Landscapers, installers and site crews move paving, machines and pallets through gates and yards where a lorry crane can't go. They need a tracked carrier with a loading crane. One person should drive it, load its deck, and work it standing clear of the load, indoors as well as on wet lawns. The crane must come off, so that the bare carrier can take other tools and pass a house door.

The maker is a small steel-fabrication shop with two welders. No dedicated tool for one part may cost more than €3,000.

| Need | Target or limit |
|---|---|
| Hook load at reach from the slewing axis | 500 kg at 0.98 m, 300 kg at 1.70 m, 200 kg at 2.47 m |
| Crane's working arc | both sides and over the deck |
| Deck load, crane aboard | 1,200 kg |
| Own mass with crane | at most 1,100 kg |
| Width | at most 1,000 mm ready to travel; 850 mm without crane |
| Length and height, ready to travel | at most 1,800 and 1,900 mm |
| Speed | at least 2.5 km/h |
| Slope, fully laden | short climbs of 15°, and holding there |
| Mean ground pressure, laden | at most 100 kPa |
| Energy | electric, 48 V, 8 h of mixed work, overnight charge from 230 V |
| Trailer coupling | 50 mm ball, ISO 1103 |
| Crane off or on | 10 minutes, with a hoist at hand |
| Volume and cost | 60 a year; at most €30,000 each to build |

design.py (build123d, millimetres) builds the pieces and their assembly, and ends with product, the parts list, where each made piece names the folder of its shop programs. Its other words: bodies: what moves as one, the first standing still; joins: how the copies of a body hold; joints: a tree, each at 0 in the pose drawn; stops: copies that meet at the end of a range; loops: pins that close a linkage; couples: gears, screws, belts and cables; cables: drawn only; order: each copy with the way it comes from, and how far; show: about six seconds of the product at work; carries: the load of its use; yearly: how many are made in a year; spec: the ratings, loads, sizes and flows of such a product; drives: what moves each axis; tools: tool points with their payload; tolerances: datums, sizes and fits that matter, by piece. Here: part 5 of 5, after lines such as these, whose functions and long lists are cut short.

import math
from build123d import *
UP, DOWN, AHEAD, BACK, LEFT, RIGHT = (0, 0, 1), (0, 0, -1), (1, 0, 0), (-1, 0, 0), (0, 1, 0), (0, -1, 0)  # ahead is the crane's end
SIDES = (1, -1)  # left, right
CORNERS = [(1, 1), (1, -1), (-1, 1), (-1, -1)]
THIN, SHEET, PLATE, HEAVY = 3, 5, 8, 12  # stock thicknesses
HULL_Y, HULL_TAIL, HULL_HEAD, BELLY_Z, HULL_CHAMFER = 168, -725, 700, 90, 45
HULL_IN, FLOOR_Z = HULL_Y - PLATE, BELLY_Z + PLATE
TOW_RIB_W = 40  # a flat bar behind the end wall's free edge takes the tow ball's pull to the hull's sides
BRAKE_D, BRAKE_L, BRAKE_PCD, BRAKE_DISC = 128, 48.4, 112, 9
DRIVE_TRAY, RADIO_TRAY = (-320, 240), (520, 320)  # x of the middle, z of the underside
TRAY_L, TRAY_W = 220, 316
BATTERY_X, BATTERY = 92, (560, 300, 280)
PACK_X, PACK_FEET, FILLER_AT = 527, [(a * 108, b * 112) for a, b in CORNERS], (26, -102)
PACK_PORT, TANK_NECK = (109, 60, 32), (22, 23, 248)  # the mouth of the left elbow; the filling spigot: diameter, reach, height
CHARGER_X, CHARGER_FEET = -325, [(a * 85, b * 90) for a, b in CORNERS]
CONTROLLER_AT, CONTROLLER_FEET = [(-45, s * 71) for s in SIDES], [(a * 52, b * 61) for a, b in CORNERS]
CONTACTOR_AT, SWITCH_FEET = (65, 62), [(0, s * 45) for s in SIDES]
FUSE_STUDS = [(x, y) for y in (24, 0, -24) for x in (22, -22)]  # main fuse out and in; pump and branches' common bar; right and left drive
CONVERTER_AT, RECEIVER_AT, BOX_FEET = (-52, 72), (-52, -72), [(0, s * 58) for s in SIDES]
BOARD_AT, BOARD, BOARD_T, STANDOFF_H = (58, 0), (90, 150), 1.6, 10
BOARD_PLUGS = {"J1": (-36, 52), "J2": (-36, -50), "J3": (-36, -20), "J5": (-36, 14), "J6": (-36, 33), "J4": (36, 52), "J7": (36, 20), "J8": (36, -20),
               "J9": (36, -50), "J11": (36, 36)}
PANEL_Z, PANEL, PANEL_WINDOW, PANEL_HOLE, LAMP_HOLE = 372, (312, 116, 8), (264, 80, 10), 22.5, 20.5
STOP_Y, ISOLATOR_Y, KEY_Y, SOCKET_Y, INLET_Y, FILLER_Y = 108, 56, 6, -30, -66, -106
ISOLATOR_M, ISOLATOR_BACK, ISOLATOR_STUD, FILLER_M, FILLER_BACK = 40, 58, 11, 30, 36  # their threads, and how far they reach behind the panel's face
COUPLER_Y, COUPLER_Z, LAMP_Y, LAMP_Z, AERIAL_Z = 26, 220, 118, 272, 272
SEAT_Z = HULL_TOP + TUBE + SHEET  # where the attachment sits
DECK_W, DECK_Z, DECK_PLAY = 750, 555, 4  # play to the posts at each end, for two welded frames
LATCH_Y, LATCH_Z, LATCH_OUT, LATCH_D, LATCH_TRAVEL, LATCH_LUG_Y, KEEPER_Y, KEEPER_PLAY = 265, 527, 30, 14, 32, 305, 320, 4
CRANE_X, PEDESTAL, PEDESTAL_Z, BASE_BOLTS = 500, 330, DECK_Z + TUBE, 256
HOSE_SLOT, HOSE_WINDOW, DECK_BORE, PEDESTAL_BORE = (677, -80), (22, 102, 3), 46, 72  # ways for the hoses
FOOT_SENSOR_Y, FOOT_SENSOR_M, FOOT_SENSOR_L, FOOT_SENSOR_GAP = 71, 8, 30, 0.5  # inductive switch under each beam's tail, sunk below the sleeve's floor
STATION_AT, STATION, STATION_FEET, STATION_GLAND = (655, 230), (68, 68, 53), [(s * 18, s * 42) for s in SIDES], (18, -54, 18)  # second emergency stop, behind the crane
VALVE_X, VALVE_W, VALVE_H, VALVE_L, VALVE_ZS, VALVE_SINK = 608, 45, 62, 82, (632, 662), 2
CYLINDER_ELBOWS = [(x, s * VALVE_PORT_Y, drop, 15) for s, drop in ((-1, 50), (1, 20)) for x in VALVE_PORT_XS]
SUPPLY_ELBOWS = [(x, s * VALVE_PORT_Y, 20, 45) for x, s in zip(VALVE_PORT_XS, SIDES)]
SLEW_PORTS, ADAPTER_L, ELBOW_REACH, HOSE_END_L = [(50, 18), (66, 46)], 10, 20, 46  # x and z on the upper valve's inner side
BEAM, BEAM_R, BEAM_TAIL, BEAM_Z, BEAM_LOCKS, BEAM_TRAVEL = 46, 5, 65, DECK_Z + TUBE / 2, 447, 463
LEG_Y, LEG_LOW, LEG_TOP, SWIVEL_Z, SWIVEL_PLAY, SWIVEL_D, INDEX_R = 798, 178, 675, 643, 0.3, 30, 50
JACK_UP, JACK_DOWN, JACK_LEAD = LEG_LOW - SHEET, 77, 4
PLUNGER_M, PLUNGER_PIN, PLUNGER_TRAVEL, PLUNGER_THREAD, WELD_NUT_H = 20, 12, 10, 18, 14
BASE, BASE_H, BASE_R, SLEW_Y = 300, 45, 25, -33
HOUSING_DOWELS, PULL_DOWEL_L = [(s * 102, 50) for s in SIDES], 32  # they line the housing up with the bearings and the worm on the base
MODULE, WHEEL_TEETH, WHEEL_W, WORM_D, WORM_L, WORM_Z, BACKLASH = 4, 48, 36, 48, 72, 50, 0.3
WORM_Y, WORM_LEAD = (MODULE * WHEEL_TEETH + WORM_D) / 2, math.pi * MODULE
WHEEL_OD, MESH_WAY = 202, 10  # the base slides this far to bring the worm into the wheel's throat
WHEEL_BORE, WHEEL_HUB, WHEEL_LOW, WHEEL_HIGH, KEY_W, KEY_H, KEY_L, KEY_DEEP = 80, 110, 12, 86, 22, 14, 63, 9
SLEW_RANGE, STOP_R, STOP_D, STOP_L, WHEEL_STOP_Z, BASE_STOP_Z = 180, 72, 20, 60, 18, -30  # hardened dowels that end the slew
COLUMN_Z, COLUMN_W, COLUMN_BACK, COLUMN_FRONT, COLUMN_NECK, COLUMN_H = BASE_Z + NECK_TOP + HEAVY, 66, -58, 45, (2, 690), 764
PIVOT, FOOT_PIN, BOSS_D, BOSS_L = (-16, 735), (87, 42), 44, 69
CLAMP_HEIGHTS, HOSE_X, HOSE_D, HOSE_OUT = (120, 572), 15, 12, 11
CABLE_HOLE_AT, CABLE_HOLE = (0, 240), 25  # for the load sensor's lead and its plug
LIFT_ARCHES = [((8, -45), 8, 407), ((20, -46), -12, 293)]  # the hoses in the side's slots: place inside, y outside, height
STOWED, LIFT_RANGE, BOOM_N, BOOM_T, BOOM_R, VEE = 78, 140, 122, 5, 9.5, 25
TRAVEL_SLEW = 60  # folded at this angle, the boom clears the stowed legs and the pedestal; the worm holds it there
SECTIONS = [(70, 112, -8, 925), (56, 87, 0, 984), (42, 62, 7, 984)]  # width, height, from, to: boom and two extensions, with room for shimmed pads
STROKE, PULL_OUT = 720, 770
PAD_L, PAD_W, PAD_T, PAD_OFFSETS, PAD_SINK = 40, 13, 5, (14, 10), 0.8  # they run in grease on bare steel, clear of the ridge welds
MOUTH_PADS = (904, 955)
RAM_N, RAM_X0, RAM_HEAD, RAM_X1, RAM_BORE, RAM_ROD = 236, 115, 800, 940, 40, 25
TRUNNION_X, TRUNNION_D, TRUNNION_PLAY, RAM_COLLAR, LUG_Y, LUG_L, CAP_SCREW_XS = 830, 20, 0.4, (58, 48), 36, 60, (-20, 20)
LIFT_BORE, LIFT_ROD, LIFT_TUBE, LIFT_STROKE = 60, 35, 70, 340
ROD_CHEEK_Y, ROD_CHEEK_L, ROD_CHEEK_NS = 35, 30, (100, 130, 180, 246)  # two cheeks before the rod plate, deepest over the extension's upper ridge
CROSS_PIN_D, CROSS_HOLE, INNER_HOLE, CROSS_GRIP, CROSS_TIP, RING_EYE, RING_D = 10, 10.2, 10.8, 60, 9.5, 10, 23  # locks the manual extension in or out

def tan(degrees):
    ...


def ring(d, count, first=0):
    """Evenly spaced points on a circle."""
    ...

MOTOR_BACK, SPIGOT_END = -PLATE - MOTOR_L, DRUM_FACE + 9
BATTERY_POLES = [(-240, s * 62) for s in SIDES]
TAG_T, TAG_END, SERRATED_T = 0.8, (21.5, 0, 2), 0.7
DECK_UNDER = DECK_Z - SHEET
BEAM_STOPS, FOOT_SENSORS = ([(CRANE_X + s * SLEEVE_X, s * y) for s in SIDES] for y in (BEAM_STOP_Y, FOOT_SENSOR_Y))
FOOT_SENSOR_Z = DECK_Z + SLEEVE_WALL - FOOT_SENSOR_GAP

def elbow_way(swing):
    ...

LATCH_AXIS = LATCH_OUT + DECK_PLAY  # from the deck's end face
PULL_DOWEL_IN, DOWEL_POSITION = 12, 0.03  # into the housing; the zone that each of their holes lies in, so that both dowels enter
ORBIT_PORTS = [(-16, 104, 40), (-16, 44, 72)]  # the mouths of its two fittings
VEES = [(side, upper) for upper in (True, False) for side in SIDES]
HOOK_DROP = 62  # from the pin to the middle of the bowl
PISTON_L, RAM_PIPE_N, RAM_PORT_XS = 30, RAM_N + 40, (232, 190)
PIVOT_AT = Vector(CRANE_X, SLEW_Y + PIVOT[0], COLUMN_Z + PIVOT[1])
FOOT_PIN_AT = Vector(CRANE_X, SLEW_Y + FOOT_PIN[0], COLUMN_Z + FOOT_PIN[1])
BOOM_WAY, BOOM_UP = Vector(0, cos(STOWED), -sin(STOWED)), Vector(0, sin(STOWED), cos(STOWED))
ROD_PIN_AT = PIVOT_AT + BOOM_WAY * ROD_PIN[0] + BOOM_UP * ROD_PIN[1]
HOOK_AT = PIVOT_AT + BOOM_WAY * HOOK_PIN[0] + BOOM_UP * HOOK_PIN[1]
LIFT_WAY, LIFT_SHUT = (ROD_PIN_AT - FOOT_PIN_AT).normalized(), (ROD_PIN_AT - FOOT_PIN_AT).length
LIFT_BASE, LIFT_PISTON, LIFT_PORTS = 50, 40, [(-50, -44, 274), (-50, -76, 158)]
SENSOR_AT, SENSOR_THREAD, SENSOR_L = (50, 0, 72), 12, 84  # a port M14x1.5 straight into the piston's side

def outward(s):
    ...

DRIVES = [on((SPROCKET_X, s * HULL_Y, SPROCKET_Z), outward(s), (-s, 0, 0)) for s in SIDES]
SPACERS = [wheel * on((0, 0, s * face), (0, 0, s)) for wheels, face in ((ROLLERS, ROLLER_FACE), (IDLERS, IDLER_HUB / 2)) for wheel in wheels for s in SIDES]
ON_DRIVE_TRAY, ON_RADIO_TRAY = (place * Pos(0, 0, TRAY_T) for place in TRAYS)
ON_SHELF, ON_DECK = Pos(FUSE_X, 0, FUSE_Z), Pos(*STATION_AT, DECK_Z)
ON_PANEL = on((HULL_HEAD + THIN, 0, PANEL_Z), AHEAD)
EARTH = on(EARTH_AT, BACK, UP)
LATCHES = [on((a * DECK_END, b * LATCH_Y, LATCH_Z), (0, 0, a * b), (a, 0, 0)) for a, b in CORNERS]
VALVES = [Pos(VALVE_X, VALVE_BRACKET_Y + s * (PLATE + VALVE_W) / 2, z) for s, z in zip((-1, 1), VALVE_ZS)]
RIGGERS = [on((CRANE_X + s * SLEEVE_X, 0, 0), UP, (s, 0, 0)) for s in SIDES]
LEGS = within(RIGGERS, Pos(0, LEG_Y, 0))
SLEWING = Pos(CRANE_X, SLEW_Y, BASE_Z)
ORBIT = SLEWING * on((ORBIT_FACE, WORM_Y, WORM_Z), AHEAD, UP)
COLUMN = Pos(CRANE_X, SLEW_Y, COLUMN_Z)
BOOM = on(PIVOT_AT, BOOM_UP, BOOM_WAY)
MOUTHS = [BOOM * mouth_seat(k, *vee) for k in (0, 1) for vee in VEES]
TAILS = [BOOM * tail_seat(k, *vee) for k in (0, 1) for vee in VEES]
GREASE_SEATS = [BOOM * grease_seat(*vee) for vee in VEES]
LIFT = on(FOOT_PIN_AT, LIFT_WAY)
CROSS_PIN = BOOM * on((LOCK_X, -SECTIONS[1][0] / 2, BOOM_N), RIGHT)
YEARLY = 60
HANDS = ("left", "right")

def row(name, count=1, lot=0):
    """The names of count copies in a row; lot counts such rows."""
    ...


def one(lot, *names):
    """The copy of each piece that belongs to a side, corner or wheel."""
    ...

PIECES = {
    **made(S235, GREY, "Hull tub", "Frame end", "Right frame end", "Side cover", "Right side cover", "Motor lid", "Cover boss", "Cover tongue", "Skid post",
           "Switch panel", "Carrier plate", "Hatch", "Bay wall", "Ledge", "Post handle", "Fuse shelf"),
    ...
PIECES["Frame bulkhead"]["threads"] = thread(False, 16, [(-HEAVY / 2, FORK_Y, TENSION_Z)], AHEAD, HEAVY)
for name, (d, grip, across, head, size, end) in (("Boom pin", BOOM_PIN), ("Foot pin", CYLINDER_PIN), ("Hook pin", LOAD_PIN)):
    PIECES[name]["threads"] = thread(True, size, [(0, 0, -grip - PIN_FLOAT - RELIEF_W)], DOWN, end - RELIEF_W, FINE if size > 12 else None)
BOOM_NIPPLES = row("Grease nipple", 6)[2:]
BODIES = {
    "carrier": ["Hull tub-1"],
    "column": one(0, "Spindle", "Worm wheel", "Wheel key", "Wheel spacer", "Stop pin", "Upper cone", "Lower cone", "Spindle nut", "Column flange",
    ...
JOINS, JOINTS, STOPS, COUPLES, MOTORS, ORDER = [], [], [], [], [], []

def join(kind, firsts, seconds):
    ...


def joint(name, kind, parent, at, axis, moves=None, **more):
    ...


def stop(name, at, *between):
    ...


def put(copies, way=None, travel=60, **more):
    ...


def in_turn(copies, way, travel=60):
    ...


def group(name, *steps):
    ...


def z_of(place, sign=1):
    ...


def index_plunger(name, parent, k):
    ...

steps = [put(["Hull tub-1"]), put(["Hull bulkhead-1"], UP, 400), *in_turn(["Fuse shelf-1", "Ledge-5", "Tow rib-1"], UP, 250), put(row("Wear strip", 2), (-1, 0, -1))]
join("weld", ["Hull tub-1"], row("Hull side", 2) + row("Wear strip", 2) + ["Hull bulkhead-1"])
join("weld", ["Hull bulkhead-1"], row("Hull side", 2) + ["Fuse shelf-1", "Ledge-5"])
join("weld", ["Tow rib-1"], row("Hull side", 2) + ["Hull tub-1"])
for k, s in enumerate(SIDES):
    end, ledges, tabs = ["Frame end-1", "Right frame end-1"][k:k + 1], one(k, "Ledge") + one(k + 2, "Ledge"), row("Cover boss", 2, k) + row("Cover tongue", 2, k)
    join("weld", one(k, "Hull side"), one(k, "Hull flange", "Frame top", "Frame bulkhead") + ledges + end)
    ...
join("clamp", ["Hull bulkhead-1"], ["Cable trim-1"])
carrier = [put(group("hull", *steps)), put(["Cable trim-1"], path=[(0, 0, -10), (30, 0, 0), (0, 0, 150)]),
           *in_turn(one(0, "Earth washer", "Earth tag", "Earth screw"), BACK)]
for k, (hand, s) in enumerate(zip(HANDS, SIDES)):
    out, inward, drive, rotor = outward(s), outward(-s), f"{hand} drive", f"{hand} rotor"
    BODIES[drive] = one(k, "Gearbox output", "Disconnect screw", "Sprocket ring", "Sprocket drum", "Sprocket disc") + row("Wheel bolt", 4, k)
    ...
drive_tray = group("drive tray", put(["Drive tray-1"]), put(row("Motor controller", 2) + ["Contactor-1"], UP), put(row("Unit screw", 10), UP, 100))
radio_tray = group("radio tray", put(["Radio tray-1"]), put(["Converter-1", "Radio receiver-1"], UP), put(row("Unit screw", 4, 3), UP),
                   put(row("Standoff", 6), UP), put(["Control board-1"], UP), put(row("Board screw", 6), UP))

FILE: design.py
panel = group("switch panel", put(["Switch panel-1"]), put(one(0, "Stop button", "Isolator", "Key switch", "Charging inlet", "Tool socket", "Oil filler"), AHEAD, 80),
              put(row("Panel nut", 4) + one(0, "Isolator nut", "Filler nut"), BACK, 80))
steps = [put(row("Cross tube", 5)), put(["Deck rail-1"], LEFT), put(["Deck rail-2"], RIGHT), put(row("Bay wall", 6), UP, 80),
         put([f"Ledge-{k}" for k in range(6, 10)], UP), put(["Carrier plate-1"], UP)]
for k in range(3):
    join("weld", row("Bay wall", 2, k), one(k + 1, "Cross tube") + one(k + 2, "Cross tube") + ["Carrier plate-1"])
for ledge, tube in ((6, 3), (7, 2), (8, 5), (9, 4)):
    join("weld", [f"Ledge-{ledge}"], [f"Cross tube-{tube}"])
join("weld", row("Deck rail", 2), row("Cross tube", 5))
join("weld", ["Carrier plate-1"], row("Deck rail", 2) + row("Cross tube", 5))
for k, (a, b) in enumerate(CORNERS):
    join("weld", one(k, "Corner post"), one(k, "Post cap", "Post handle", "Keeper") + one(k % 2, "Deck rail"))
    join("weld", one(k, "Post cap"), one(k, "Post handle"))
    steps += [*in_turn(one(k, "Corner post", "Post handle", "Keeper"), (a, 0, 0)), put(one(k, "Post cap"), UP)]
carrier += [put(["Tow ball-1"], BACK), put(row("Tow bolt", 2), BACK), put(row("Tow nut", 2), path=[(TOW_RIB_W + 5, 0, 0), (0, 0, 200)]),
            put(["Main fuse-1"], UP, 200), put(row("Unit screw", 2, 5), UP, 200), put(["Motor lid-1"], UP, 100), put(row("Lid screw", 2), UP), put(row("End screw", 2, 2), BACK),
            put(row("Oil coupler", 2) + row("Lamp", 2) + ["Aerial-1"], AHEAD), put(row("Panel nut", 2, 2) + row("Lamp nut", 3), path=[(-25, 0, 0), (0, 0, 300)]),
            put(one(0, "Battery", "Power pack", "Charger"), UP, 400), put(row("Floor screw", 8) + row("Charger screw", 4), UP, 400),
            put(drive_tray + radio_tray, UP, 250), put(row("Tray screw", 8), UP, 250),
            put(panel, AHEAD, 80), put(row("Panel screw", 4), AHEAD), put(group("carrier deck", *steps), UP), put(row("Deck bolt", 8), UP, 130),
            *[put(group(f"hatch {k + 1}", put(one(k, "Hatch")), put(one(k, "Finger cup"), DOWN)), UP) for k in (0, 1)], put(row("Hatch screw", 8), UP)]
for k in (0, 1):
    join("weld", one(k, "Hatch"), one(k, "Finger cup"))

# ---- Attachment and outriggers
join("weld", ["Deck-1"], row("Deck end", 2) + row("Deck rib", 2) + row("Cross rib", 3) + row("Side socket", 4) + row("Beam sleeve", 2)
     + row("Pedestal wall", 2) + row("Pedestal filler", 2) + row("Pedestal boss", 4) + ["Valve bracket-1"])
join("weld", row("Deck rib", 2), row("Deck end", 2) + row("Cross rib", 3))
join("weld", ["Pedestal top-1"], row("Beam sleeve", 2) + row("Pedestal wall", 2) + row("Pedestal filler", 2) + row("Pedestal boss", 4))
join("weld", ["Beam sleeve-1"], ["Valve bracket-1"])
join("clamp", ["Deck-1"], row("Hose trim", 2))
for k in (0, 1):
    join("weld", one(k, "Deck end"), row("Latch lug", 2, k))
    join("weld", one(k, "Guide peg"), one(2 * k, "Side socket"))
join("crimp", one(0, "Diverter valve", "Supply valve"), row("Link pipe", 2))  # the fittings' nuts draw their cutting rings into the pipes
below = {"Deck end": 2, "Deck rib": 2, "Cross rib": 3, "Side socket": 4, "Guide peg": 2}
above = {"Beam sleeve": 2, "Pedestal wall": 2, "Pedestal filler": 2, "Pedestal boss": 4, "Pedestal top": 1, "Weld nut": 2, "Sleeve strap": 2, "Valve bracket": 1}
frame = group("attachment frame", put(["Deck-1"]), *[put(row(*copies), DOWN) for copies in below.items()], *[put(row(*copies), UP, 100) for copies in above.items()],
              put(row("Latch lug", 2), AHEAD), put(row("Latch lug", 2, 1), BACK))
attachment = [put(frame), put(["Hose grommet-1"], DOWN), *[put(one(k, "Hose trim"), path=[(0, -10 * s, 0), (0, 0, 100)]) for k, s in enumerate(SIDES)],
              put(["Diverter valve-1"], RIGHT, 120), put(row("Valve screw", 3), RIGHT), put(["Supply valve-1"], UP, 150), put(row("Valve screw", 3, 1), LEFT),
              put(row("Link pipe", 2), UP), put(["Stop station-1"], UP), put(row("Unit screw", 2, 8), UP, 120),
              put(row("Foot sensor", 2), DOWN), put(row("Sensor nut", 2), DOWN),
              put(["Port plate-1"], BACK), put(row("Panel screw", 2, 2), BACK), put(row("Port elbow", 4), BACK),  # the spare elbows have no lines behind them
              put(row("Elbow nut", 4), AHEAD)]

for k, (hand, s) in enumerate(zip(HANDS, SIDES)):
    out, inward, beam, leg, crank, jack = outward(s), outward(-s), f"{hand} beam", f"{hand} leg", f"{hand} crank", f"{hand} jack"
    BODIES[beam] = one(k, "Beam", "Beam plate", "Swivel hub", "Grease nipple") + row("Beam cheek", 2, k) + row("Head screw", 4, k) + row("Glide", 2, 2 * k + 1)
    BODIES[leg] = one(k, "Leg tube", "Leg cap", "Leg plate", "Swivel stub", "Swivel washer", "Swivel bolt", "Thrust race", "Thin nut") + one(2 + k, "Plunger body")
    BODIES[crank] = one(k, "Jack screw", "Jack washer", "Jack stop", "Thrust washer", "Crank hub", "Crank", "Spring pin")
    BODIES[jack] = one(k, "Inner leg", "Foot", "Nut seat", "Jack nut") + row("Nut screw", 2, k)
    join("weld", one(k, "Beam sleeve"), one(k, "Weld nut", "Sleeve strap", "Pedestal wall") + row("Pedestal filler", 2))
    join("weld", one(k, "Beam plate"), row("Beam cheek", 2, k) + one(k, "Swivel hub"))
    join("weld", one(k, "Leg tube"), one(k, "Leg cap", "Leg plate"))
    join("weld", one(k, "Leg plate"), one(k, "Swivel stub"))
    join("weld", one(k, "Inner leg"), one(k, "Foot", "Nut seat"))
    join("weld", one(k, "Crank hub"), one(k, "Crank"))
    join("press", one(k, "Jack screw"), one(k, "Spring pin"))
    join("press", one(k, "Beam sleeve"), row("Glide", 2, 2 * k))
    join("press", one(k, "Beam"), row("Glide", 2, 2 * k + 1))
    raised = {crank: -405, "slew": TRAVEL_SLEW}  # foot off the floor, crank askew, boom folded for travel
    joint(beam, "slide", "carrier", RIGGERS[k].position + (0, 0, BEAM_Z), out, range=[-BEAM_TRAVEL, 0], holds_by=one(k, "Plunger pin", "Beam"),
          after={**raised, f"{beam} lock": PLUNGER_TRAVEL, leg: 180})
    joint(leg, "hinge", beam, LEGS[k].position + (0, 0, SWIVEL_Z), out, holds_by=one(2 + k, "Plunger pin") + one(k, "Beam plate"),
          after={**raised, f"{leg} lock": PLUNGER_TRAVEL})
    joint(crank, "hinge", leg, LEGS[k].position, UP, range=[-JACK_UP * 360 / JACK_LEAD, JACK_DOWN * 360 / JACK_LEAD], holds_by=one(k, "Jack screw", "Jack nut"))
    joint(jack, "slide", leg, LEGS[k].position, UP, range=[-JACK_DOWN, JACK_UP], holds_by=one(k, "Jack screw", "Jack nut"))
    COUPLES.append({"follows": jack, "drive": crank, "ratio": -JACK_LEAD / 360, "between": one(k, "Jack nut", "Jack screw"), "unit": True})
    for name, at, pair in ((beam, 0, ("Beam", "Beam stop")), (beam, -BEAM_TRAVEL, ("Beam", "Beam stop")), (jack, JACK_UP, ("Foot", "Leg tube")),
                           (jack, -JACK_DOWN, ("Jack nut", "Jack washer"))):
        stop(name, at, *one(k, *pair))
    head = group(f"{hand} beam head", put(one(k, "Beam plate")), put(one(k, "Swivel hub"), inward), put(row("Beam cheek", 2, k), inward))
    arm = group(beam, put(one(k, "Beam")), put(head, out), put(row("Head screw", 4, k), out), put(one(k, "Grease nipple") + row("Glide", 2, 2 * k + 1), UP))
    swivel = group(f"{hand} swivel", put(one(k, "Leg plate")), put(one(k, "Swivel stub"), inward))  # welded from behind and dressed, before the tube covers the seam
    outer = group(f"{hand} outer leg", put(swivel), put(one(k, "Leg tube"), out), put(one(k, "Leg cap"), UP))
    inner = group(f"{hand} inner leg", put(one(k, "Inner leg")), put(one(k, "Foot"), DOWN), put(one(k, "Nut seat"), UP))
    lead_screw = group(f"{hand} lead screw", put(one(k, "Jack screw", "Jack nut")), *in_turn(one(k, "Jack washer", "Jack stop"), DOWN),
                       put(one(k, "Thrust washer", "Thrust race"), UP))
    handle = group(crank, put(one(k, "Crank hub")), put(one(k, "Crank"), UP))
    whole_leg = group(leg, put(inner), put(lead_screw, UP, 150), put(row("Nut screw", 2, k), UP, 300), put(outer, UP, 560), put(handle, UP),
                      put(one(k, "Spring pin"), AHEAD, 100), put(one(k, "Thin nut"), out), index_plunger(f"{leg} lock", leg, 2 + k))
    attachment += [put(row("Glide", 2, 2 * k), path=[(0, 0, 10), Vector(out) * 40]),
                   put(arm, out, 340), put(one(k, "Beam stop"), DOWN), index_plunger(f"{beam} lock", "carrier", k), put(whole_leg, out),
                   *[put([name], path=[Vector(inward) * 30, (0, 0, 200)]) for name in one(k, "Swivel washer", "Swivel bolt")]]

# ---- Crane
PIN_OUT = CROSS_GRIP + CROSS_TIP  # drawn this far, the cross pin is out of all four walls
BOOM_SIDE, TELESCOPING = Vector(BACK), 70 + ROD_CHEEK_L  # the boom's own y; how far the second extension is drawn out while its pads go in
TRUNNION_AT, BALL_AT = ((BOOM * Pos(x, 0, RAM_N)).position for x in (TRUNNION_X, SECTIONS[1][3] - HEAVY / 2))
join("weld", ["Column flange-1"], one(0, "Spindle", "Column side", "Hose side", "Column back", "Column front"))
join("weld", one(0, "Column side", "Hose side"), one(0, "Column back", "Column front", "Pivot boss"))
join("weld", ["Column side-1"], ["Column ear-1"])
join("weld", ["Hose side-1"], ["Column ear-2"])
join("weld", ["Column ear-1"], ["Pin stop-3"])
join("weld", ["Boom cheek-2"], row("Pin stop", 2))
join("weld", ["Rod gusset-1"], row("First half", 2) + ["Rod plate-1"])
join("weld", ["Rod plate-1"], row("Rod cheek", 2))
join("press", ["Pivot boss-1"], row("Pivot bush", 2))
join("press", ["Slew housing-1"], one(0, "Upper cup", "Neck seal"))
join("press", ["Crane base-1"], ["Lower cup-1", "Foot seal-1", "Stop pin-2", "Stop pin-3"] + row("Block dowel", 2) + row("Housing dowel", 2))
join("press", ["Worm wheel-1"], ["Stop pin-1"])
join("press", ["Spindle-1"], one(0, "Upper cone", "Lower cone"))
join("weld", ["Lift barrel-1"], ["Lift valve-1"])  # both cylinders come with their valves, screwed by steel pipes to welded port bosses
join("weld", ["Telescope barrel-1"], ["Telescope valve-1"])
join("press", ["Worm-1"], row("Worm cone", 2))
for half, ends in (("Boom half", ["Boom cap-1", "Boom collar-1"]), ("First half", ["First tail-1", "Rod plate-1"]), ("Second half", ["Second tail-1", "Head plate-1"])):
    join("weld", row(half), one(1, half))
    join("weld", row(half, 2), ends)
for k in (0, 1):
    join("weld", one(k, "Boom half"), one(k, "Boom cheek", "Doubler", "Saddle web"))
    join("press", one(k, "Worm block"), one(k, "Worm cup"))
join("weld", ["First half-1"], ["Lock doubler-1"])
join("linked", ["Lock pin-1"], ["Lock ring-1"])
join("weld", ["Saddle-1"], row("Saddle web", 2) + row("Trunnion lug", 2))
join("weld", ["Second half-1"], ["Spine-1"])
join("weld", ["Head plate-1"], row("Hook lug", 2))
joint("slew", "hinge", "carrier", SLEWING.position, UP, "column", range=[0, SLEW_RANGE], after={"lift": STOWED})
joint("worm", "hinge", "carrier", SLEWING.position + (0, WORM_Y, WORM_Z), AHEAD)
joint("lift", "hinge", "column", PIVOT_AT, AHEAD, "boom", range=[0, LIFT_RANGE])
joint("lift barrel", "hinge", "column", FOOT_PIN_AT, AHEAD)
joint("lift rod", "slide", "lift barrel", FOOT_PIN_AT, LIFT_WAY, range=[0, LIFT_STROKE])
joint("telescope", "slide", "boom", PIVOT_AT + BOOM_UP * BOOM_N, BOOM_WAY, "first extension", range=[0, STROKE], after={"lift": STOWED})
joint("telescope barrel", "hinge", "boom", TRUNNION_AT, AHEAD)
joint("telescope rod", "slide", "telescope barrel", TRUNNION_AT, BOOM_WAY, range=[0, STROKE])
joint("second extension", "slide", "first extension", PIVOT_AT + BOOM_UP * BOOM_N, BOOM_WAY, range=[0, PULL_OUT], holds_by=["Lock pin-1", "Second half-2"],
      after={"lift": STOWED, "extension lock": PIN_OUT - 4})
joint("extension lock", "slide", "first extension", CROSS_PIN.position, z_of(CROSS_PIN), range=[0, PIN_OUT], comes_out=True)
joint("hook", "hinge", "second extension", HOOK_AT, AHEAD, slack=True)
for name, at, *pair in (("slew", 0, "Stop pin-1", "Stop pin-2"), ("slew", SLEW_RANGE, "Stop pin-1", "Stop pin-3"),
                        ("lift rod", 0, "Lift rod-1", "Lift barrel-1"), ("lift rod", LIFT_STROKE, "Lift rod-1", "Lift barrel-1"),
                        ("telescope rod", 0, "Telescope rod-1", "Telescope barrel-1"), ("telescope rod", STROKE, "Telescope rod-1", "Telescope barrel-1"),
                        ("extension lock", 0, "Lock pin-1", "First half-2"), ("second extension", 0, "Head plate-1", "First half-1"),
                        ("second extension", PULL_OUT, "Tail pad-7", "Mouth pad-7")):
    stop(name, at, *pair)
COUPLES.append({"follows": "worm", "drive": "slew", "ratio": WHEEL_TEETH, "between": ["Worm-1", "Worm wheel-1"]})
MOTORS += [{"joint": "slew", "by": ["Slew motor-1", "Slew motor shaft-1"], "rated": 600, "peak": 800, "speed": 11},  # 40 N m, 48:1, and a worm that passes on 43%
           {"joint": "lift", "by": ["Lift barrel-1", "Lift rod-1"], "rated": 8000, "peak": 9800, "speed": 8},  # boom level, at 165 and 200 bar; in work the load limiter stops it sooner
           {"joint": "telescope", "by": ["Telescope barrel-1", "Telescope rod-1"], "rated": 20000, "peak": 25000, "speed": 50}]


def pads(section):
    """The steps that fit an extension's tail pads on their shims, and those that slip its mouth pads in and screw them fast."""
    numbers = range(4 * section, 4 * section + 4)
    drawn_out = [name for name in BODIES["second extension"] if name not in one(0, "Hook pin", "Hook washer", "Hook nut")]
    aside = {"aside": {name: BOOM_WAY * TELESCOPING for name in drawn_out}} if section else {}
    tail, mouth = [], []
    for k in numbers:
        way_in = [BOOM_WAY * (SECTIONS[section][3] + section * ROD_CHEEK_L - MOUTH_PADS[section] + PAD_L / 2 + 3), z_of(MOUTHS[k], 20), BOOM_SIDE * VEES[k % 4][0] * 100]
        tail += [*in_turn(one(8 + k, "Pad shim") + one(k, "Tail pad"), z_of(TAILS[k])), put(row("Tail screw", 2, k), z_of(TAILS[k]))]
        mouth += [*[put([name], path=way_in, **aside) for name in one(k, "Mouth pad", "Pad shim")], put(row("Mouth screw", 2, k), z_of(MOUTHS[k]), 15)]
    return tail, mouth


second = group("second extension", put(["Second half-1"]), *in_turn(["Spine-1", "Second half-2"], -BOOM_SIDE), put(["Head plate-1"], BOOM_WAY),
               put(["Second tail-1"], -BOOM_WAY), put(row("Hook lug", 2), BOOM_WAY), *pads(1)[0])
first = group("first extension", put(["First half-1"]), put(["First half-2"], -BOOM_SIDE), put(["Rod plate-1"], BOOM_WAY), put(["Rod gusset-1"], BOOM_UP),
              put(row("Rod cheek", 2), BOOM_WAY), put(["First tail-1"], -BOOM_WAY), put(["Lock doubler-1"], BOOM_SIDE), *pads(0)[0])
boom = group("boom", put(["Boom half-1"]), put(["Boom half-2"], -BOOM_SIDE), put(["Boom cap-1"], -BOOM_WAY), put(["Boom collar-1"], BOOM_WAY),
             put(row("Saddle web", 2), BOOM_UP), put(["Saddle-1"], BOOM_UP), put(row("Trunnion lug", 2), BOOM_UP),
             *[put(one(k, "Boom cheek", "Doubler"), BOOM_SIDE * s) for k, s in enumerate(SIDES)], put(row("Pin stop", 2), -BOOM_SIDE))
jib = group("jib", put(boom), *[put([name], z_of(seat)) for name, seat in zip(BOOM_NIPPLES, GREASE_SEATS)],
            put(one(0, "Telescope barrel", "Telescope rod", "Telescope valve"), BOOM_UP), put(row("Trunnion cap", 2), BOOM_UP),
            put(row("Saddle screw", 4), BOOM_UP, 100), *in_turn(one(0, "Ball washer", "Ball seat"), BOOM_WAY),
            put(first, BOOM_WAY, 1050), *pads(0)[1], *in_turn(one(1, "Ball seat", "Ball washer") + one(0, "Rod washer", "Rod nut"), BOOM_WAY),
            put(second, BOOM_WAY, 1050), *pads(1)[1], put(one(0, "Lock pin", "Lock ring"), -BOOM_SIDE, 80), put(["Hook-1"], DOWN),
            put(["Hook pin-1"], BOOM_SIDE), *in_turn(one(0, "Hook washer", "Hook nut"), -BOOM_SIDE))
mast = group("column", put(["Spindle-1"]), put(["Column flange-1"], UP), put(["Column back-1"], RIGHT, 150), put(["Column front-1"], LEFT),
             put(["Column side-1"], AHEAD), put(["Hose side-1"], BACK),
             put(["Column ear-1", "Pivot boss-1"], AHEAD, 120), put(["Column ear-2"], BACK), put(["Pin stop-3"], AHEAD))
shaft = group("spindle", put(mast), put(["Pivot bush-1"], AHEAD), put(["Pivot bush-2"], BACK), put(row("Hose clamp", 2), RIGHT), put(row("Clamp screw", 2), RIGHT),
              put(["Back grommet-1"], RIGHT), put(row("Side grommet", 2), BACK), put(["Cable grommet-1"], AHEAD))
worm = group("worm", put(["Worm-1"]), *[step for k, s in enumerate(SIDES) for step in in_turn(one(k, "Worm cone", "Worm cup", "Worm shim", "Worm block"), (s, 0, 0))])
worm_wheel = group("worm wheel", put(["Worm wheel-1"]), put(["Stop pin-1"], DOWN))
base = group("crane base", put(["Crane base-1"]), put(["Stop pin-2", "Stop pin-3"] + row("Block dowel", 2), UP), put(worm, UP), put(row("Block screw", 4), DOWN))
lift_cylinder = group("lift cylinder", put(one(0, "Lift barrel", "Lift rod", "Lift valve")), put(["Load sensor-1"], LIFT_WAY))
# The housing is open below while column, key and wheel go in; a sleeve backs the upper cone from there as the spindle is pressed through it.
crane = group("crane", put(["Slew housing-1"]), *in_turn(one(0, "Upper cup", "Upper cone", "Neck seal"), UP), put(shaft, UP, 220),
              put(["Wheel key-1"], path=[(2 * KEY_DEEP, 0, 0), (0, 0, -150)]), put(worm_wheel, DOWN, 150), put(base, path=[(0, MESH_WAY, 0), (0, 0, -150)]),
              *[put(row(*copies), DOWN) for copies in (("Housing dowel", 2), ("Housing screw", 4))],
              *in_turn(one(0, "Wheel spacer", "Lower cup", "Lower cone", "Spindle nut", "Foot seal"), DOWN, 80), put(["Fill plug-1"], UP),
              put(lift_cylinder, LEFT, 200), put(["Foot pin-1"], BACK, 200), put(["Foot pin nut-1"], AHEAD, 120),
              put(jib, BOOM_UP, 400), put(row("Pin washer", 2), BACK), put(row("Boom pin", 2), BACK, 200), put(row("Pin nut", 2), AHEAD, 120))
ORDER += carrier + [put(group("attachment", *attachment), UP, 600)]
for k, (a, b) in enumerate(CORNERS):
    name = f"latch {k + 1}"
    BODIES[name] = one(k, "Latch bolt")
    joint(name, "turn-slide", "carrier", (LATCHES[k] * Pos(LATCH_AXIS, 0, 0)).position, outward(-b), range={"slide": [0, LATCH_TRAVEL], "turn": [0, 90]},
          after={f"{name}.slide": LATCH_TRAVEL}, holds_by=one(k, "Latch bolt", "Latch case"))
    for at in (0, LATCH_TRAVEL):
        stop(f"{name}.slide", at, *one(k, "Latch bolt", "Latch case"))
    ORDER += [put(one(k, "Latch case", "Latch bolt"), path=[(0, -b * 45, 0), (a * 150, 0, 0)]), put(row("Panel screw", 2, 3 + k), path=[(a * 12, 0, 0), (0, 0, 200)])]
ORDER += [put(crane, UP, 400), put(row("Base washer", 4), UP, 150), put(row("Base bolt", 4), UP, 150),
          put(one(0, "Slew motor", "Slew motor shaft"), AHEAD, 200), put(row("Slew motor screw", 2), AHEAD, 200)]

# ---- Electrics and hydraulics
# 48 V rail: battery (180 Ah, 200 A, fused inside) -> isolator -> 160 A fuse -> contactor (all 35 mm2) -> three 80 A fuses -> both motor controllers and the
# pump's relay (16 mm2 each). The isolator and the oil filler are on the switch panel and the fuses under the motor lid, all reached with the attachment on.
# A controller gives its motor 130 A at most and draws 70 A at most; the pump (60 A) never runs while the tracks do.
# 230 V: inlet -> charger (25 A) -> 32 A fuse -> battery; the inlet's earth has its own screw in the hull.
# Key line: 10 A fuse -> key switch -> converter (24 V, 10 A) -> control board J1, and -> both controllers, which charge their capacitors
# from it and report that by CAN before the board closes the contactor.
# Track motors: three phases (10 mm2), encoder with winding sensor, and 24 V brake (1.3 A), each on its own controller.
# Control board: J2 radio receiver and J3 battery and controllers by CAN; J5 contactor coil and mirror contact; J6 pump relay; J7 the
# proportional valve's two coils; J8 tool socket, and from there both diverter valves and the load sensor; J9 lamps; J11 the tank's level switch and,
# through the tool socket, both foot sensors. No two of its plugs are alike, and the bus has a TVS array at J2 and at J3.
# Stop: J4, the only plug of six poles, has two channels, each through a contact of the panel's button, one of the station on the deck (through the tool
# socket) and a stop relay of the receiver, which the button on the operator's transmitter opens. One feeds the contactor and the valves; the other
# the pump's relay and the controllers' enable, without which the torque goes and the brakes close.
# The board allows no new start if the two differ, or if the contactor hasn't opened.
# Load limiter: the sensor reads the lift cylinder's piston side, behind its counterbalance valve, whichever function is selected. The load chart
# (500 kg at 0.98 m, 300 kg at 1.70 m, 200 kg at 2.47 m) takes 103 to 110 bar with the boom level. At 120 bar, or if the sensor's channels differ,
# the board stops lifting and telescoping out, and leaves drawing in and setting down. It blocks the tracks while a load hangs on the hook.
# Outriggers: a foot sensor closes only while its beam is right out and its loaded foot tips the beam's tail down. The pressure may rise past 45 bar
# (70 kg at 2.47 m, which the carrier bears on its tracks) only while both are closed. Above that the far foot may lighten; if both open, the slew stops too.
# Without power: both diverters rest on the lift cylinder and the valve's centre is open to the tank, so the lift valve's screw lets a load down;
# the screw in the middle of each gearbox frees its track for towing.
# Oil: power pack -> two couplers -> upper diverter valve -> slew motor, or on through the two link pipes to the lower valve ->
# lift or telescope cylinder. Four hoses and the sensor's lead twist inside the spindle. Each hose is listed as a cable, without its bore
CABLES, PLUS, MINUS, CORD, HOSE = [], "red rubber", "black rubber", "grey rubber", "black rubber"


def cable(d, finish, *corners):
    """A run with rounded corners. A body's name in the list holds for the corners after it."""
    body, marks = "carrier", []
    for corner in corners:
        if isinstance(corner, str):
            body = corner
        else:
            marks.append((body, Vector(corner)))
    ways = [(b - a).normalized() for (_, a), (_, b) in zip(marks, marks[1:])]
    through = [[*marks[0], ways[0]]]
    for (body, p), a, b in zip(marks[1:], ways, ways[1:]):
        reach = max(3.2 * d * tan(a.get_angle(b) / 2), d / 2)
        through += [[body, q, way] for q, way in ((p - a * reach, a), (p + b * reach, b)) if (q - through[-1][1]).length > 2]
    CABLES.append({"d": d, "finish": finish, "through": through + [[*marks[-1], ways[-1]]]})


def arch(d, finish, start, height, end):
    """From one terminal that looks up to another."""
    cable(d, finish, start, (start.X, start.Y, height), (end.X, end.Y, height), end)


def terminal(place, at, x, y, z):
    return (place * Pos(at[0] + x, at[1] + y, z)).position


POLE_MINUS, POLE_PLUS, BATTERY_PLUG = (terminal(Pos(0, 0, FLOOR_Z), (BATTERY_X, 0), *p, BATTERY[2] + h) for p, h in zip(BATTERY_POLES + [(240, 0)], (22, 22, 18)))
FUSE_OUT, FUSE_IN, PUMP_FUSE, FUSE_BAR, RIGHT_FUSE, LEFT_FUSE = (terminal(ON_SHELF, p, 0, 0, 48) for p in FUSE_STUDS)
CHARGER_FUSE, KEY_FUSE = (terminal(ON_SHELF, (38, s * 8), 0, 0, 16) for s in (-1, 1))
ISOLATOR_IN, ISOLATOR_OUT = (terminal(ON_PANEL, (ISOLATOR_Y, 0), s * ISOLATOR_STUD, 0, -ISOLATOR_BACK) for s in (-1, 1))
CONTACTOR_IN, CONTACTOR_OUT = (terminal(ON_DRIVE_TRAY, CONTACTOR_AT, 0, s * 18, 84) for s in (-1, 1))
CONVERTER_PLUS, CONVERTER_MINUS = (terminal(ON_RADIO_TRAY, CONVERTER_AT, 30, s * 25, 50) for s in (-1, 1))
RECEIVER_PLUG = terminal(ON_RADIO_TRAY, RECEIVER_AT, 25, 20, 57)
SIGNALS = [terminal(ON_DRIVE_TRAY, at, 0, 0, 56) for at in CONTROLLER_AT]
J = {name: terminal(ON_RADIO_TRAY, BOARD_AT, *at, STANDOFF_H + BOARD_T) for name, at in BOARD_PLUGS.items()}
GAP_X, SHAFT_X, NOSE_X = BATTERY_X - BATTERY[0] / 2 - 11, BATTERY_X + BATTERY[0] / 2 + 19, RADIO_TRAY[0] + TRAY_L / 2 + 15  # where cables go down
SOCKET_FACE = HULL_HEAD + THIN + 22
CHARGER_SIDE, RELAY_SIDE, SWITCH_BACK, SOCKET_BACK = CHARGER_X + 74, PACK_X - 62, HULL_HEAD + THIN - 42, HULL_HEAD + THIN - 30


def over_fuses(stud):
    """From a stud of the fuse box's far row, over the near row and through the bulkhead's window."""
    return [stud, stud + (25, 0, 16), stud + (125, 0, 16)]


cable(12, PLUS, POLE_PLUS, POLE_PLUS + (50, 0, -6), (300, -45, 394), (550, -3, 394), (605, ISOLATOR_IN.Y, 384), ISOLATOR_IN)
cable(12, PLUS, *over_fuses(FUSE_IN), (-300, FUSE_IN.Y, 398), (300, FUSE_IN.Y, 398), (450, ISOLATOR_OUT.Y, 432), (560, ISOLATOR_OUT.Y, 432), ISOLATOR_OUT)
cable(12, PLUS, FUSE_OUT, FUSE_OUT + (140, 0, 0), CONTACTOR_IN + (-30, 0, 0), CONTACTOR_IN)
cable(12, PLUS, *over_fuses(FUSE_BAR), (-310, FUSE_BAR.Y, 366), (-265, 30, 366), CONTACTOR_OUT)
cable(8, PLUS, *over_fuses(LEFT_FUSE), (-345, LEFT_FUSE.Y, 332), (-345, 60, 332), terminal(ON_DRIVE_TRAY, CONTROLLER_AT[0], 42, 22, 58))
cable(8, PLUS, RIGHT_FUSE, RIGHT_FUSE + (125, 0, 0), terminal(ON_DRIVE_TRAY, CONTROLLER_AT[1], 42, 22, 58))
arch(4, PLUS, CONVERTER_PLUS, 432, SIGNALS[0] + (0, 11, 0))
arch(4, PLUS, SIGNALS[0] + (0, -11, 0), 378, SIGNALS[1] + (0, 11, 0))
for k, (s, at) in enumerate(zip(SIDES, CONTROLLER_AT)):
    arch(8, MINUS, POLE_MINUS, 445 + 10 * k, terminal(ON_DRIVE_TRAY, at, 42, -22, 58))
    for n in (-1, 0, 1):
        arch(6, "orange rubber", terminal(ON_DRIVE_TRAY, at, -42, 30 * n, 58), 327, terminal(DRIVES[k], (0, 72), 0, 0, -50) + (0, 7 * n, 0))
    arch(5, CORD, SIGNALS[k] + (-6, 7, 0), 321, terminal(DRIVES[k], (0, 72), 0, 0, -85))
    arch(4, CORD, SIGNALS[k] + (-6, -7, 0), 319, terminal(DRIVES[k], (0, BRAKE_D / 2), 0, 0, MOTOR_BACK - 30))
    cable(4, CORD, J["J9"], J["J9"] + (0, 0, 24), (NOSE_X, -60, 362), (NOSE_X, -60, 310), (NOSE_X, s * LAMP_Y, LAMP_Z), (HULL_HEAD - 20, s * LAMP_Y, LAMP_Z))
    cable(4, CORD, J["J7"], J["J7"] + (0, 0, 24), (NOSE_X, 20 + 5 * s, 362), (NOSE_X, 35 + 45 * s, FLOOR_Z + 163), (PACK_X + 92, 35 + 45 * s, FLOOR_Z + 163))
cable(8, PLUS, PUMP_FUSE, (GAP_X - 40, 0, PUMP_FUSE.Z), (GAP_X - 10, 0, 412), (SHAFT_X, 80, 412), (SHAFT_X, 66, 255), (RELAY_SIDE, 66, 255))
cable(8, MINUS, POLE_MINUS, POLE_MINUS + (0, 0, 32), (SHAFT_X, 110, 432), (SHAFT_X, 100, 170), (PACK_X - 96, 100, 170))
cable(8, "blue rubber", (SOCKET_BACK, INLET_Y, PANEL_Z), (NOSE_X, INLET_Y, PANEL_Z), (590, -125, 410), (GAP_X, -125, 410), (GAP_X, -100, 140), (CHARGER_SIDE, -100, 140))
TAG = (EARTH * Pos(0, 0, SERRATED_T) * Pos(TAG_END)).position
cable(3, "#7fb800 rubber", (SOCKET_BACK, INLET_Y, PANEL_Z - 6), (SOCKET_BACK - 18, INLET_Y, PANEL_Z - 6), (SOCKET_BACK - 18, TAG.Y, TAG.Z + 18), TAG + (0, 0, 18), TAG)
cable(5, PLUS, (CHARGER_SIDE, -60, 140), (GAP_X, -60, 140), (GAP_X, CHARGER_FUSE.Y, CHARGER_FUSE.Z), CHARGER_FUSE)
cable(5, MINUS, (CHARGER_SIDE, 62, 140), (GAP_X, 62, 140), (GAP_X, 62, 422), POLE_MINUS + (0, 0, 22), POLE_MINUS)
cable(4, PLUS, KEY_FUSE, (GAP_X, KEY_FUSE.Y, KEY_FUSE.Z), (GAP_X, -20, 406), (615, -5, 406), (635, KEY_Y - 4, PANEL_Z),
      (SWITCH_BACK, KEY_Y - 4, PANEL_Z))
cable(4, PLUS, (SWITCH_BACK, KEY_Y + 4, PANEL_Z), (635, KEY_Y + 4, PANEL_Z), (600, 20, 408), CONVERTER_PLUS + (0, 0, 22), CONVERTER_PLUS)
arch(4, MINUS, CONVERTER_MINUS, 424, POLE_MINUS)
arch(5, CORD, terminal(ON_RADIO_TRAY, CONVERTER_AT, 10, 0, 38), 390, J["J1"])
arch(5, CORD, J["J2"], 403, RECEIVER_PLUG - (0, 3, 0))
cable(4, CORD, (SWITCH_BACK, STOP_Y - 5, PANEL_Z), (638, STOP_Y - 5, PANEL_Z), (600, 95, 400), RECEIVER_PLUG + (0, 3, 27), RECEIVER_PLUG + (0, 3, 0))
arch(5, CORD, J["J3"], 416, BATTERY_PLUG + (4, 0, 0))
arch(5, CORD, BATTERY_PLUG + (-4, 0, 0), 416, SIGNALS[0] + (7, 5, 0))
arch(5, CORD, SIGNALS[0] + (7, -5, 0), 372, SIGNALS[1] + (7, 0, 0))
cable(5, CORD, J["J4"], (J["J4"].X, J["J4"].Y, PANEL_Z), (638, STOP_Y, PANEL_Z), (SWITCH_BACK, STOP_Y, PANEL_Z))
arch(4, CORD, J["J5"], 427, terminal(ON_DRIVE_TRAY, CONTACTOR_AT, 18, 0, 66))
cable(4, CORD, J["J6"], J["J6"] + (0, 0, 70), (SHAFT_X, 30, 408), (SHAFT_X, 66, 236), (RELAY_SIDE, 66, 236))
cable(5, CORD, J["J8"], (J["J8"].X, J["J8"].Y, PANEL_Z), (NOSE_X, SOCKET_Y, PANEL_Z), (SOCKET_BACK, SOCKET_Y, PANEL_Z))
cable(4, CORD, J["J11"], (J["J11"].X, J["J11"].Y, 358), (NOSE_X, SOCKET_Y + 6, 358), (SOCKET_BACK, SOCKET_Y + 6, PANEL_Z - 4))
cable(4, CORD, J["J11"], J["J11"] + (0, 0, 14), (NOSE_X - 6, J["J11"].Y, 352), (NOSE_X - 6, -110, 280), (PACK_X + 50, -110, 280))
cable(5, CORD, (SWITCH_BACK, STOP_Y, PANEL_Z + 6), (630, STOP_Y, 420), (630, SOCKET_Y, 420), (SOCKET_BACK, SOCKET_Y, PANEL_Z + 6))
NECK, FILLER = Vector(PACK_X + FILLER_AT[0] + TANK_NECK[1], FILLER_AT[1], FLOOR_Z + TANK_NECK[2]), terminal(ON_PANEL, (FILLER_Y, 0), 0, 0, -FILLER_BACK)
cable(TANK_NECK[0], HOSE, FILLER, FILLER - (22, 0, 0), NECK + (22, 0, 0), NECK)
cable(3, MINUS, terminal(ON_RADIO_TRAY, RECEIVER_AT, 25, -20, 57), (493, -92, 396), (NOSE_X, -5, 396), (NOSE_X, 0, AERIAL_Z), (HULL_HEAD - 20, 0, AERIAL_Z))
for k, valve in enumerate(VALVES):
    gland, y = terminal(valve, (0, 0), -60, 0, VALVE_H + 16), SOCKET_Y + 6 * k - 3
    beside = VALVES[1].position + (0, VALVE_W / 2 + 4, VALVE_H + 3 + 5 * k)  # along the upper valve, high above the beam's way
    cable(4, MINUS, (SOCKET_FACE, y, PANEL_Z), (745, y, PANEL_Z), (745, y, 430), (702, -100 - 5 * k, 480), (702, -100 - 5 * k, beside.Z),
          (690, *tuple(beside)[1:]), (518, *tuple(beside)[1:]),
          (518, gland.Y, gland.Z), gland)


def from_elbow(valve, x, y, drop, swing):
    """A hose's first two corners."""
    tip = VALVES[valve].position + (x, y, -drop) + elbow_way(swing) * (ELBOW_REACH + HOSE_END_L)
    return [tip, tip + elbow_way(swing) * HOSE_D * (1 + swing / 30)]


def under_deck(k, across):
    """From an elbow of the lower valve, down through the deck's slot, to the spindle's foot."""
    start, x, dip = from_elbow(0, *CYLINDER_ELBOWS[k]), HOSE_SLOT[0], HOSE_SLOT[1] + 18 * k
    aside = 14 * (k % 2)
    return [*start, (x + aside, dip - (start[0].Z - UNDER_DECK), start[0].Z), (x - aside, dip, UNDER_DECK), (x - 55 - aside, dip + 14, UNDER_DECK),
            (CRANE_X + across[0], SLEW_Y + across[1], UNDER_DECK), "column"]


def in_column(*points):
    return [(COLUMN * Pos(p)).position for p in points]


UNDER_DECK, SIDE_X, LEAD_X, LEAD_Y, LEAD_Z = SEAT_Z + 8, -50, 16.5, -47, DECK_UNDER - 12
SENSOR_PLUG, (HOLE_Y, HOLE_Z) = terminal(LIFT, SENSOR_AT[:2], 0, 0, SENSOR_AT[2] + SENSOR_L), CABLE_HOLE_AT
cable(5, CORD, (SOCKET_FACE, SOCKET_Y + 8, PANEL_Z), (748, SOCKET_Y + 8, PANEL_Z), (712, -45, 450), (712, LEAD_Y, LEAD_Z + 52), (660, LEAD_Y, LEAD_Z),
      (CRANE_X + LEAD_X, SLEW_Y, LEAD_Z), "column", *in_column((LEAD_X, 0, 120), (8, HOLE_Y, HOLE_Z), (58, HOLE_Y, HOLE_Z), (58, HOLE_Y, HOLE_Z + 50)),
      "lift barrel", SENSOR_PLUG + LIFT_WAY * 90, SENSOR_PLUG)
STATION_LEAD = terminal(ON_DECK, (0, 0), *STATION_GLAND)
cable(6, CORD, STATION_LEAD, STATION_LEAD + (0, -14, 0), (685, 120, DECK_Z + 4), (685, 10, DECK_Z + 4), (712, SOCKET_Y + 16, DECK_Z + 4), (712, SOCKET_Y + 16, 500),
      (752, SOCKET_Y, 440), (752, SOCKET_Y, PANEL_Z + 7), (SOCKET_FACE, SOCKET_Y, PANEL_Z + 7))
for k, (x, y) in enumerate(FOOT_SENSORS):
    lane, z = LEAD_Y + 5 + 4 * k, FOOT_SENSOR_Z - FOOT_SENSOR_L
    cable(3, CORD, (x, y, z), (x, y, z - 13), (x, 50 - 5 * k, z - 13), (620, 50 - 5 * k, z - 13), (645, lane + 25, LEAD_Z), (660, lane, LEAD_Z),
          (712, lane, LEAD_Z + 52), (712, lane + 8, 450), (742, SOCKET_Y + 4 * k, PANEL_Z - 7), (SOCKET_FACE, SOCKET_Y + 4 * k, PANEL_Z - 7))

for k, s in enumerate((-1, 1)):
    y, feed = s * COUPLER_Y, from_elbow(1, *SUPPLY_ELBOWS[1 - k])
    pack = terminal(Pos(0, 0, FLOOR_Z), (PACK_X, 0), PACK_PORT[0], s * PACK_PORT[1], PACK_PORT[2])
    cable(HOSE_D, HOSE, pack, (pack.X, s * 140, pack.Z), (pack.X, s * 140, COUPLER_Z), (pack.X, y, COUPLER_Z), (HULL_HEAD - 24, y, COUPLER_Z))
    cable(HOSE_D, HOSE, (HULL_HEAD + 46, y, COUPLER_Z), (795, y, COUPLER_Z), (760, -70 + 12 * s, 440), (760, -70 + 12 * s, feed[0].Z), *feed[::-1])
    turn = terminal(VALVES[1], (SLEW_PORTS[k][0], VALVE_W / 2 + ADAPTER_L + HOSE_END_L), 0, 0, SLEW_PORTS[k][1])
    port = terminal(ORBIT, ORBIT_PORTS[k][:2], 0, HOSE_END_L, ORBIT_PORTS[k][2])
    cable(HOSE_D, HOSE, turn, turn + (0, 12, 0), port - (0, 12, 0), port)
    ram, side = terminal(BOOM, (RAM_PORT_XS[k], -30), 0, 0, RAM_PIPE_N), CRANE_X + 78 + 6.5 * s
    over = [(across, PIVOT[0] + a, PIVOT[1] + b) for across, (a, b) in zip((s * HOSE_X, s * HOSE_X + 4, 11 + 11 * s, 11 + 11 * s), ring(115, 8, 22.5)[3::-1])]  # round the pivot between the cheeks, where they slide as the boom rises
    cable(HOSE_D, HOSE, *under_deck(k, (7 * s, -7)), *in_column((7 * s, -7, -30), (s * HOSE_X, COLUMN_BACK - HOSE_OUT, 85), *over),
          "boom", (CRANE_X + 11 + 11 * s, -8, 1558 + 2 * s), (side, -10, 1497 + 6 * s), (side, 100 - 7 * s, 1015 - 7 * s), (side, 200 + 7 * s, 1015 - 7 * s),
          (side + 26, ram.Y, ram.Z), "telescope barrel", ram)
    (inside, outside, top), nipple = LIFT_ARCHES[k], terminal(LIFT, LIFT_PORTS[k][:2], 0, 0, LIFT_PORTS[k][2])
    cable(HOSE_D, HOSE, *under_deck(2 + k, (7 * s, 7)), *in_column((7 * s, 7, 90), (*inside, top - 110), (*inside, top), (SIDE_X, outside, top)), "lift barrel", nipple)

product = {
    "name": "Tracked carrier with loading crane",
    "yearly": YEARLY,
    "pieces": PIECES,
    "bodies": BODIES,
    "joins": JOINS,
    "joints": JOINTS,
    "stops": STOPS,
    "loops": [{"between": ["lift rod", "boom"], "at": ROD_PIN_AT, "axis": AHEAD},
              {"between": ["telescope rod", "first extension"], "type": "ball", "at": BALL_AT, "axis": BOOM_WAY}],
    "couples": COUPLES,
    "drives": MOTORS,
    "tools": [{"on": "Hook-1", "at": HOOK_AT - (0, 0, HOOK_DROP), "payload_kg": 500}],  # with the boom in; less further out
    "tolerances": {name: {"features": [{"at": (x, y, z), "position": DOWEL_POSITION} for x, y in HOUSING_DOWELS]}  # each pair is reamed in one set-up
                   for name, z in (("Slew housing", PULL_DOWEL_IN / 2), ("Crane base", -PULL_DOWEL_IN))},
    "cables": CABLES,
    "order": ORDER,
    "show": [
        {"move": {"lift": 100, "hook": -100}, "seconds": 1.2},
        {"move": {"telescope": STROKE}, "seconds": 0.8},
        {"move": {"slew": 90, "telescope": 0}, "seconds": 1.2},
        {"move": {"lift": 50, "hook": -50}, "seconds": 0.7},
        {"move": {"lift": 90, "hook": -90, "left crank": -5400, "right crank": -5400}, "seconds": 0.8},
        {"move": {"left drive": 360, "right drive": 360}, "seconds": 1.3, "steady": True},
    ],
    "carries": [{"on": ["Deck-1"], "newtons": 12000}, {"on": ["Hook-1"], "newtons": 4900}],
    "spec": {"size": [None, None, 1700], "grams": 1000000, "volts": 48, "run_hours": 8},
}
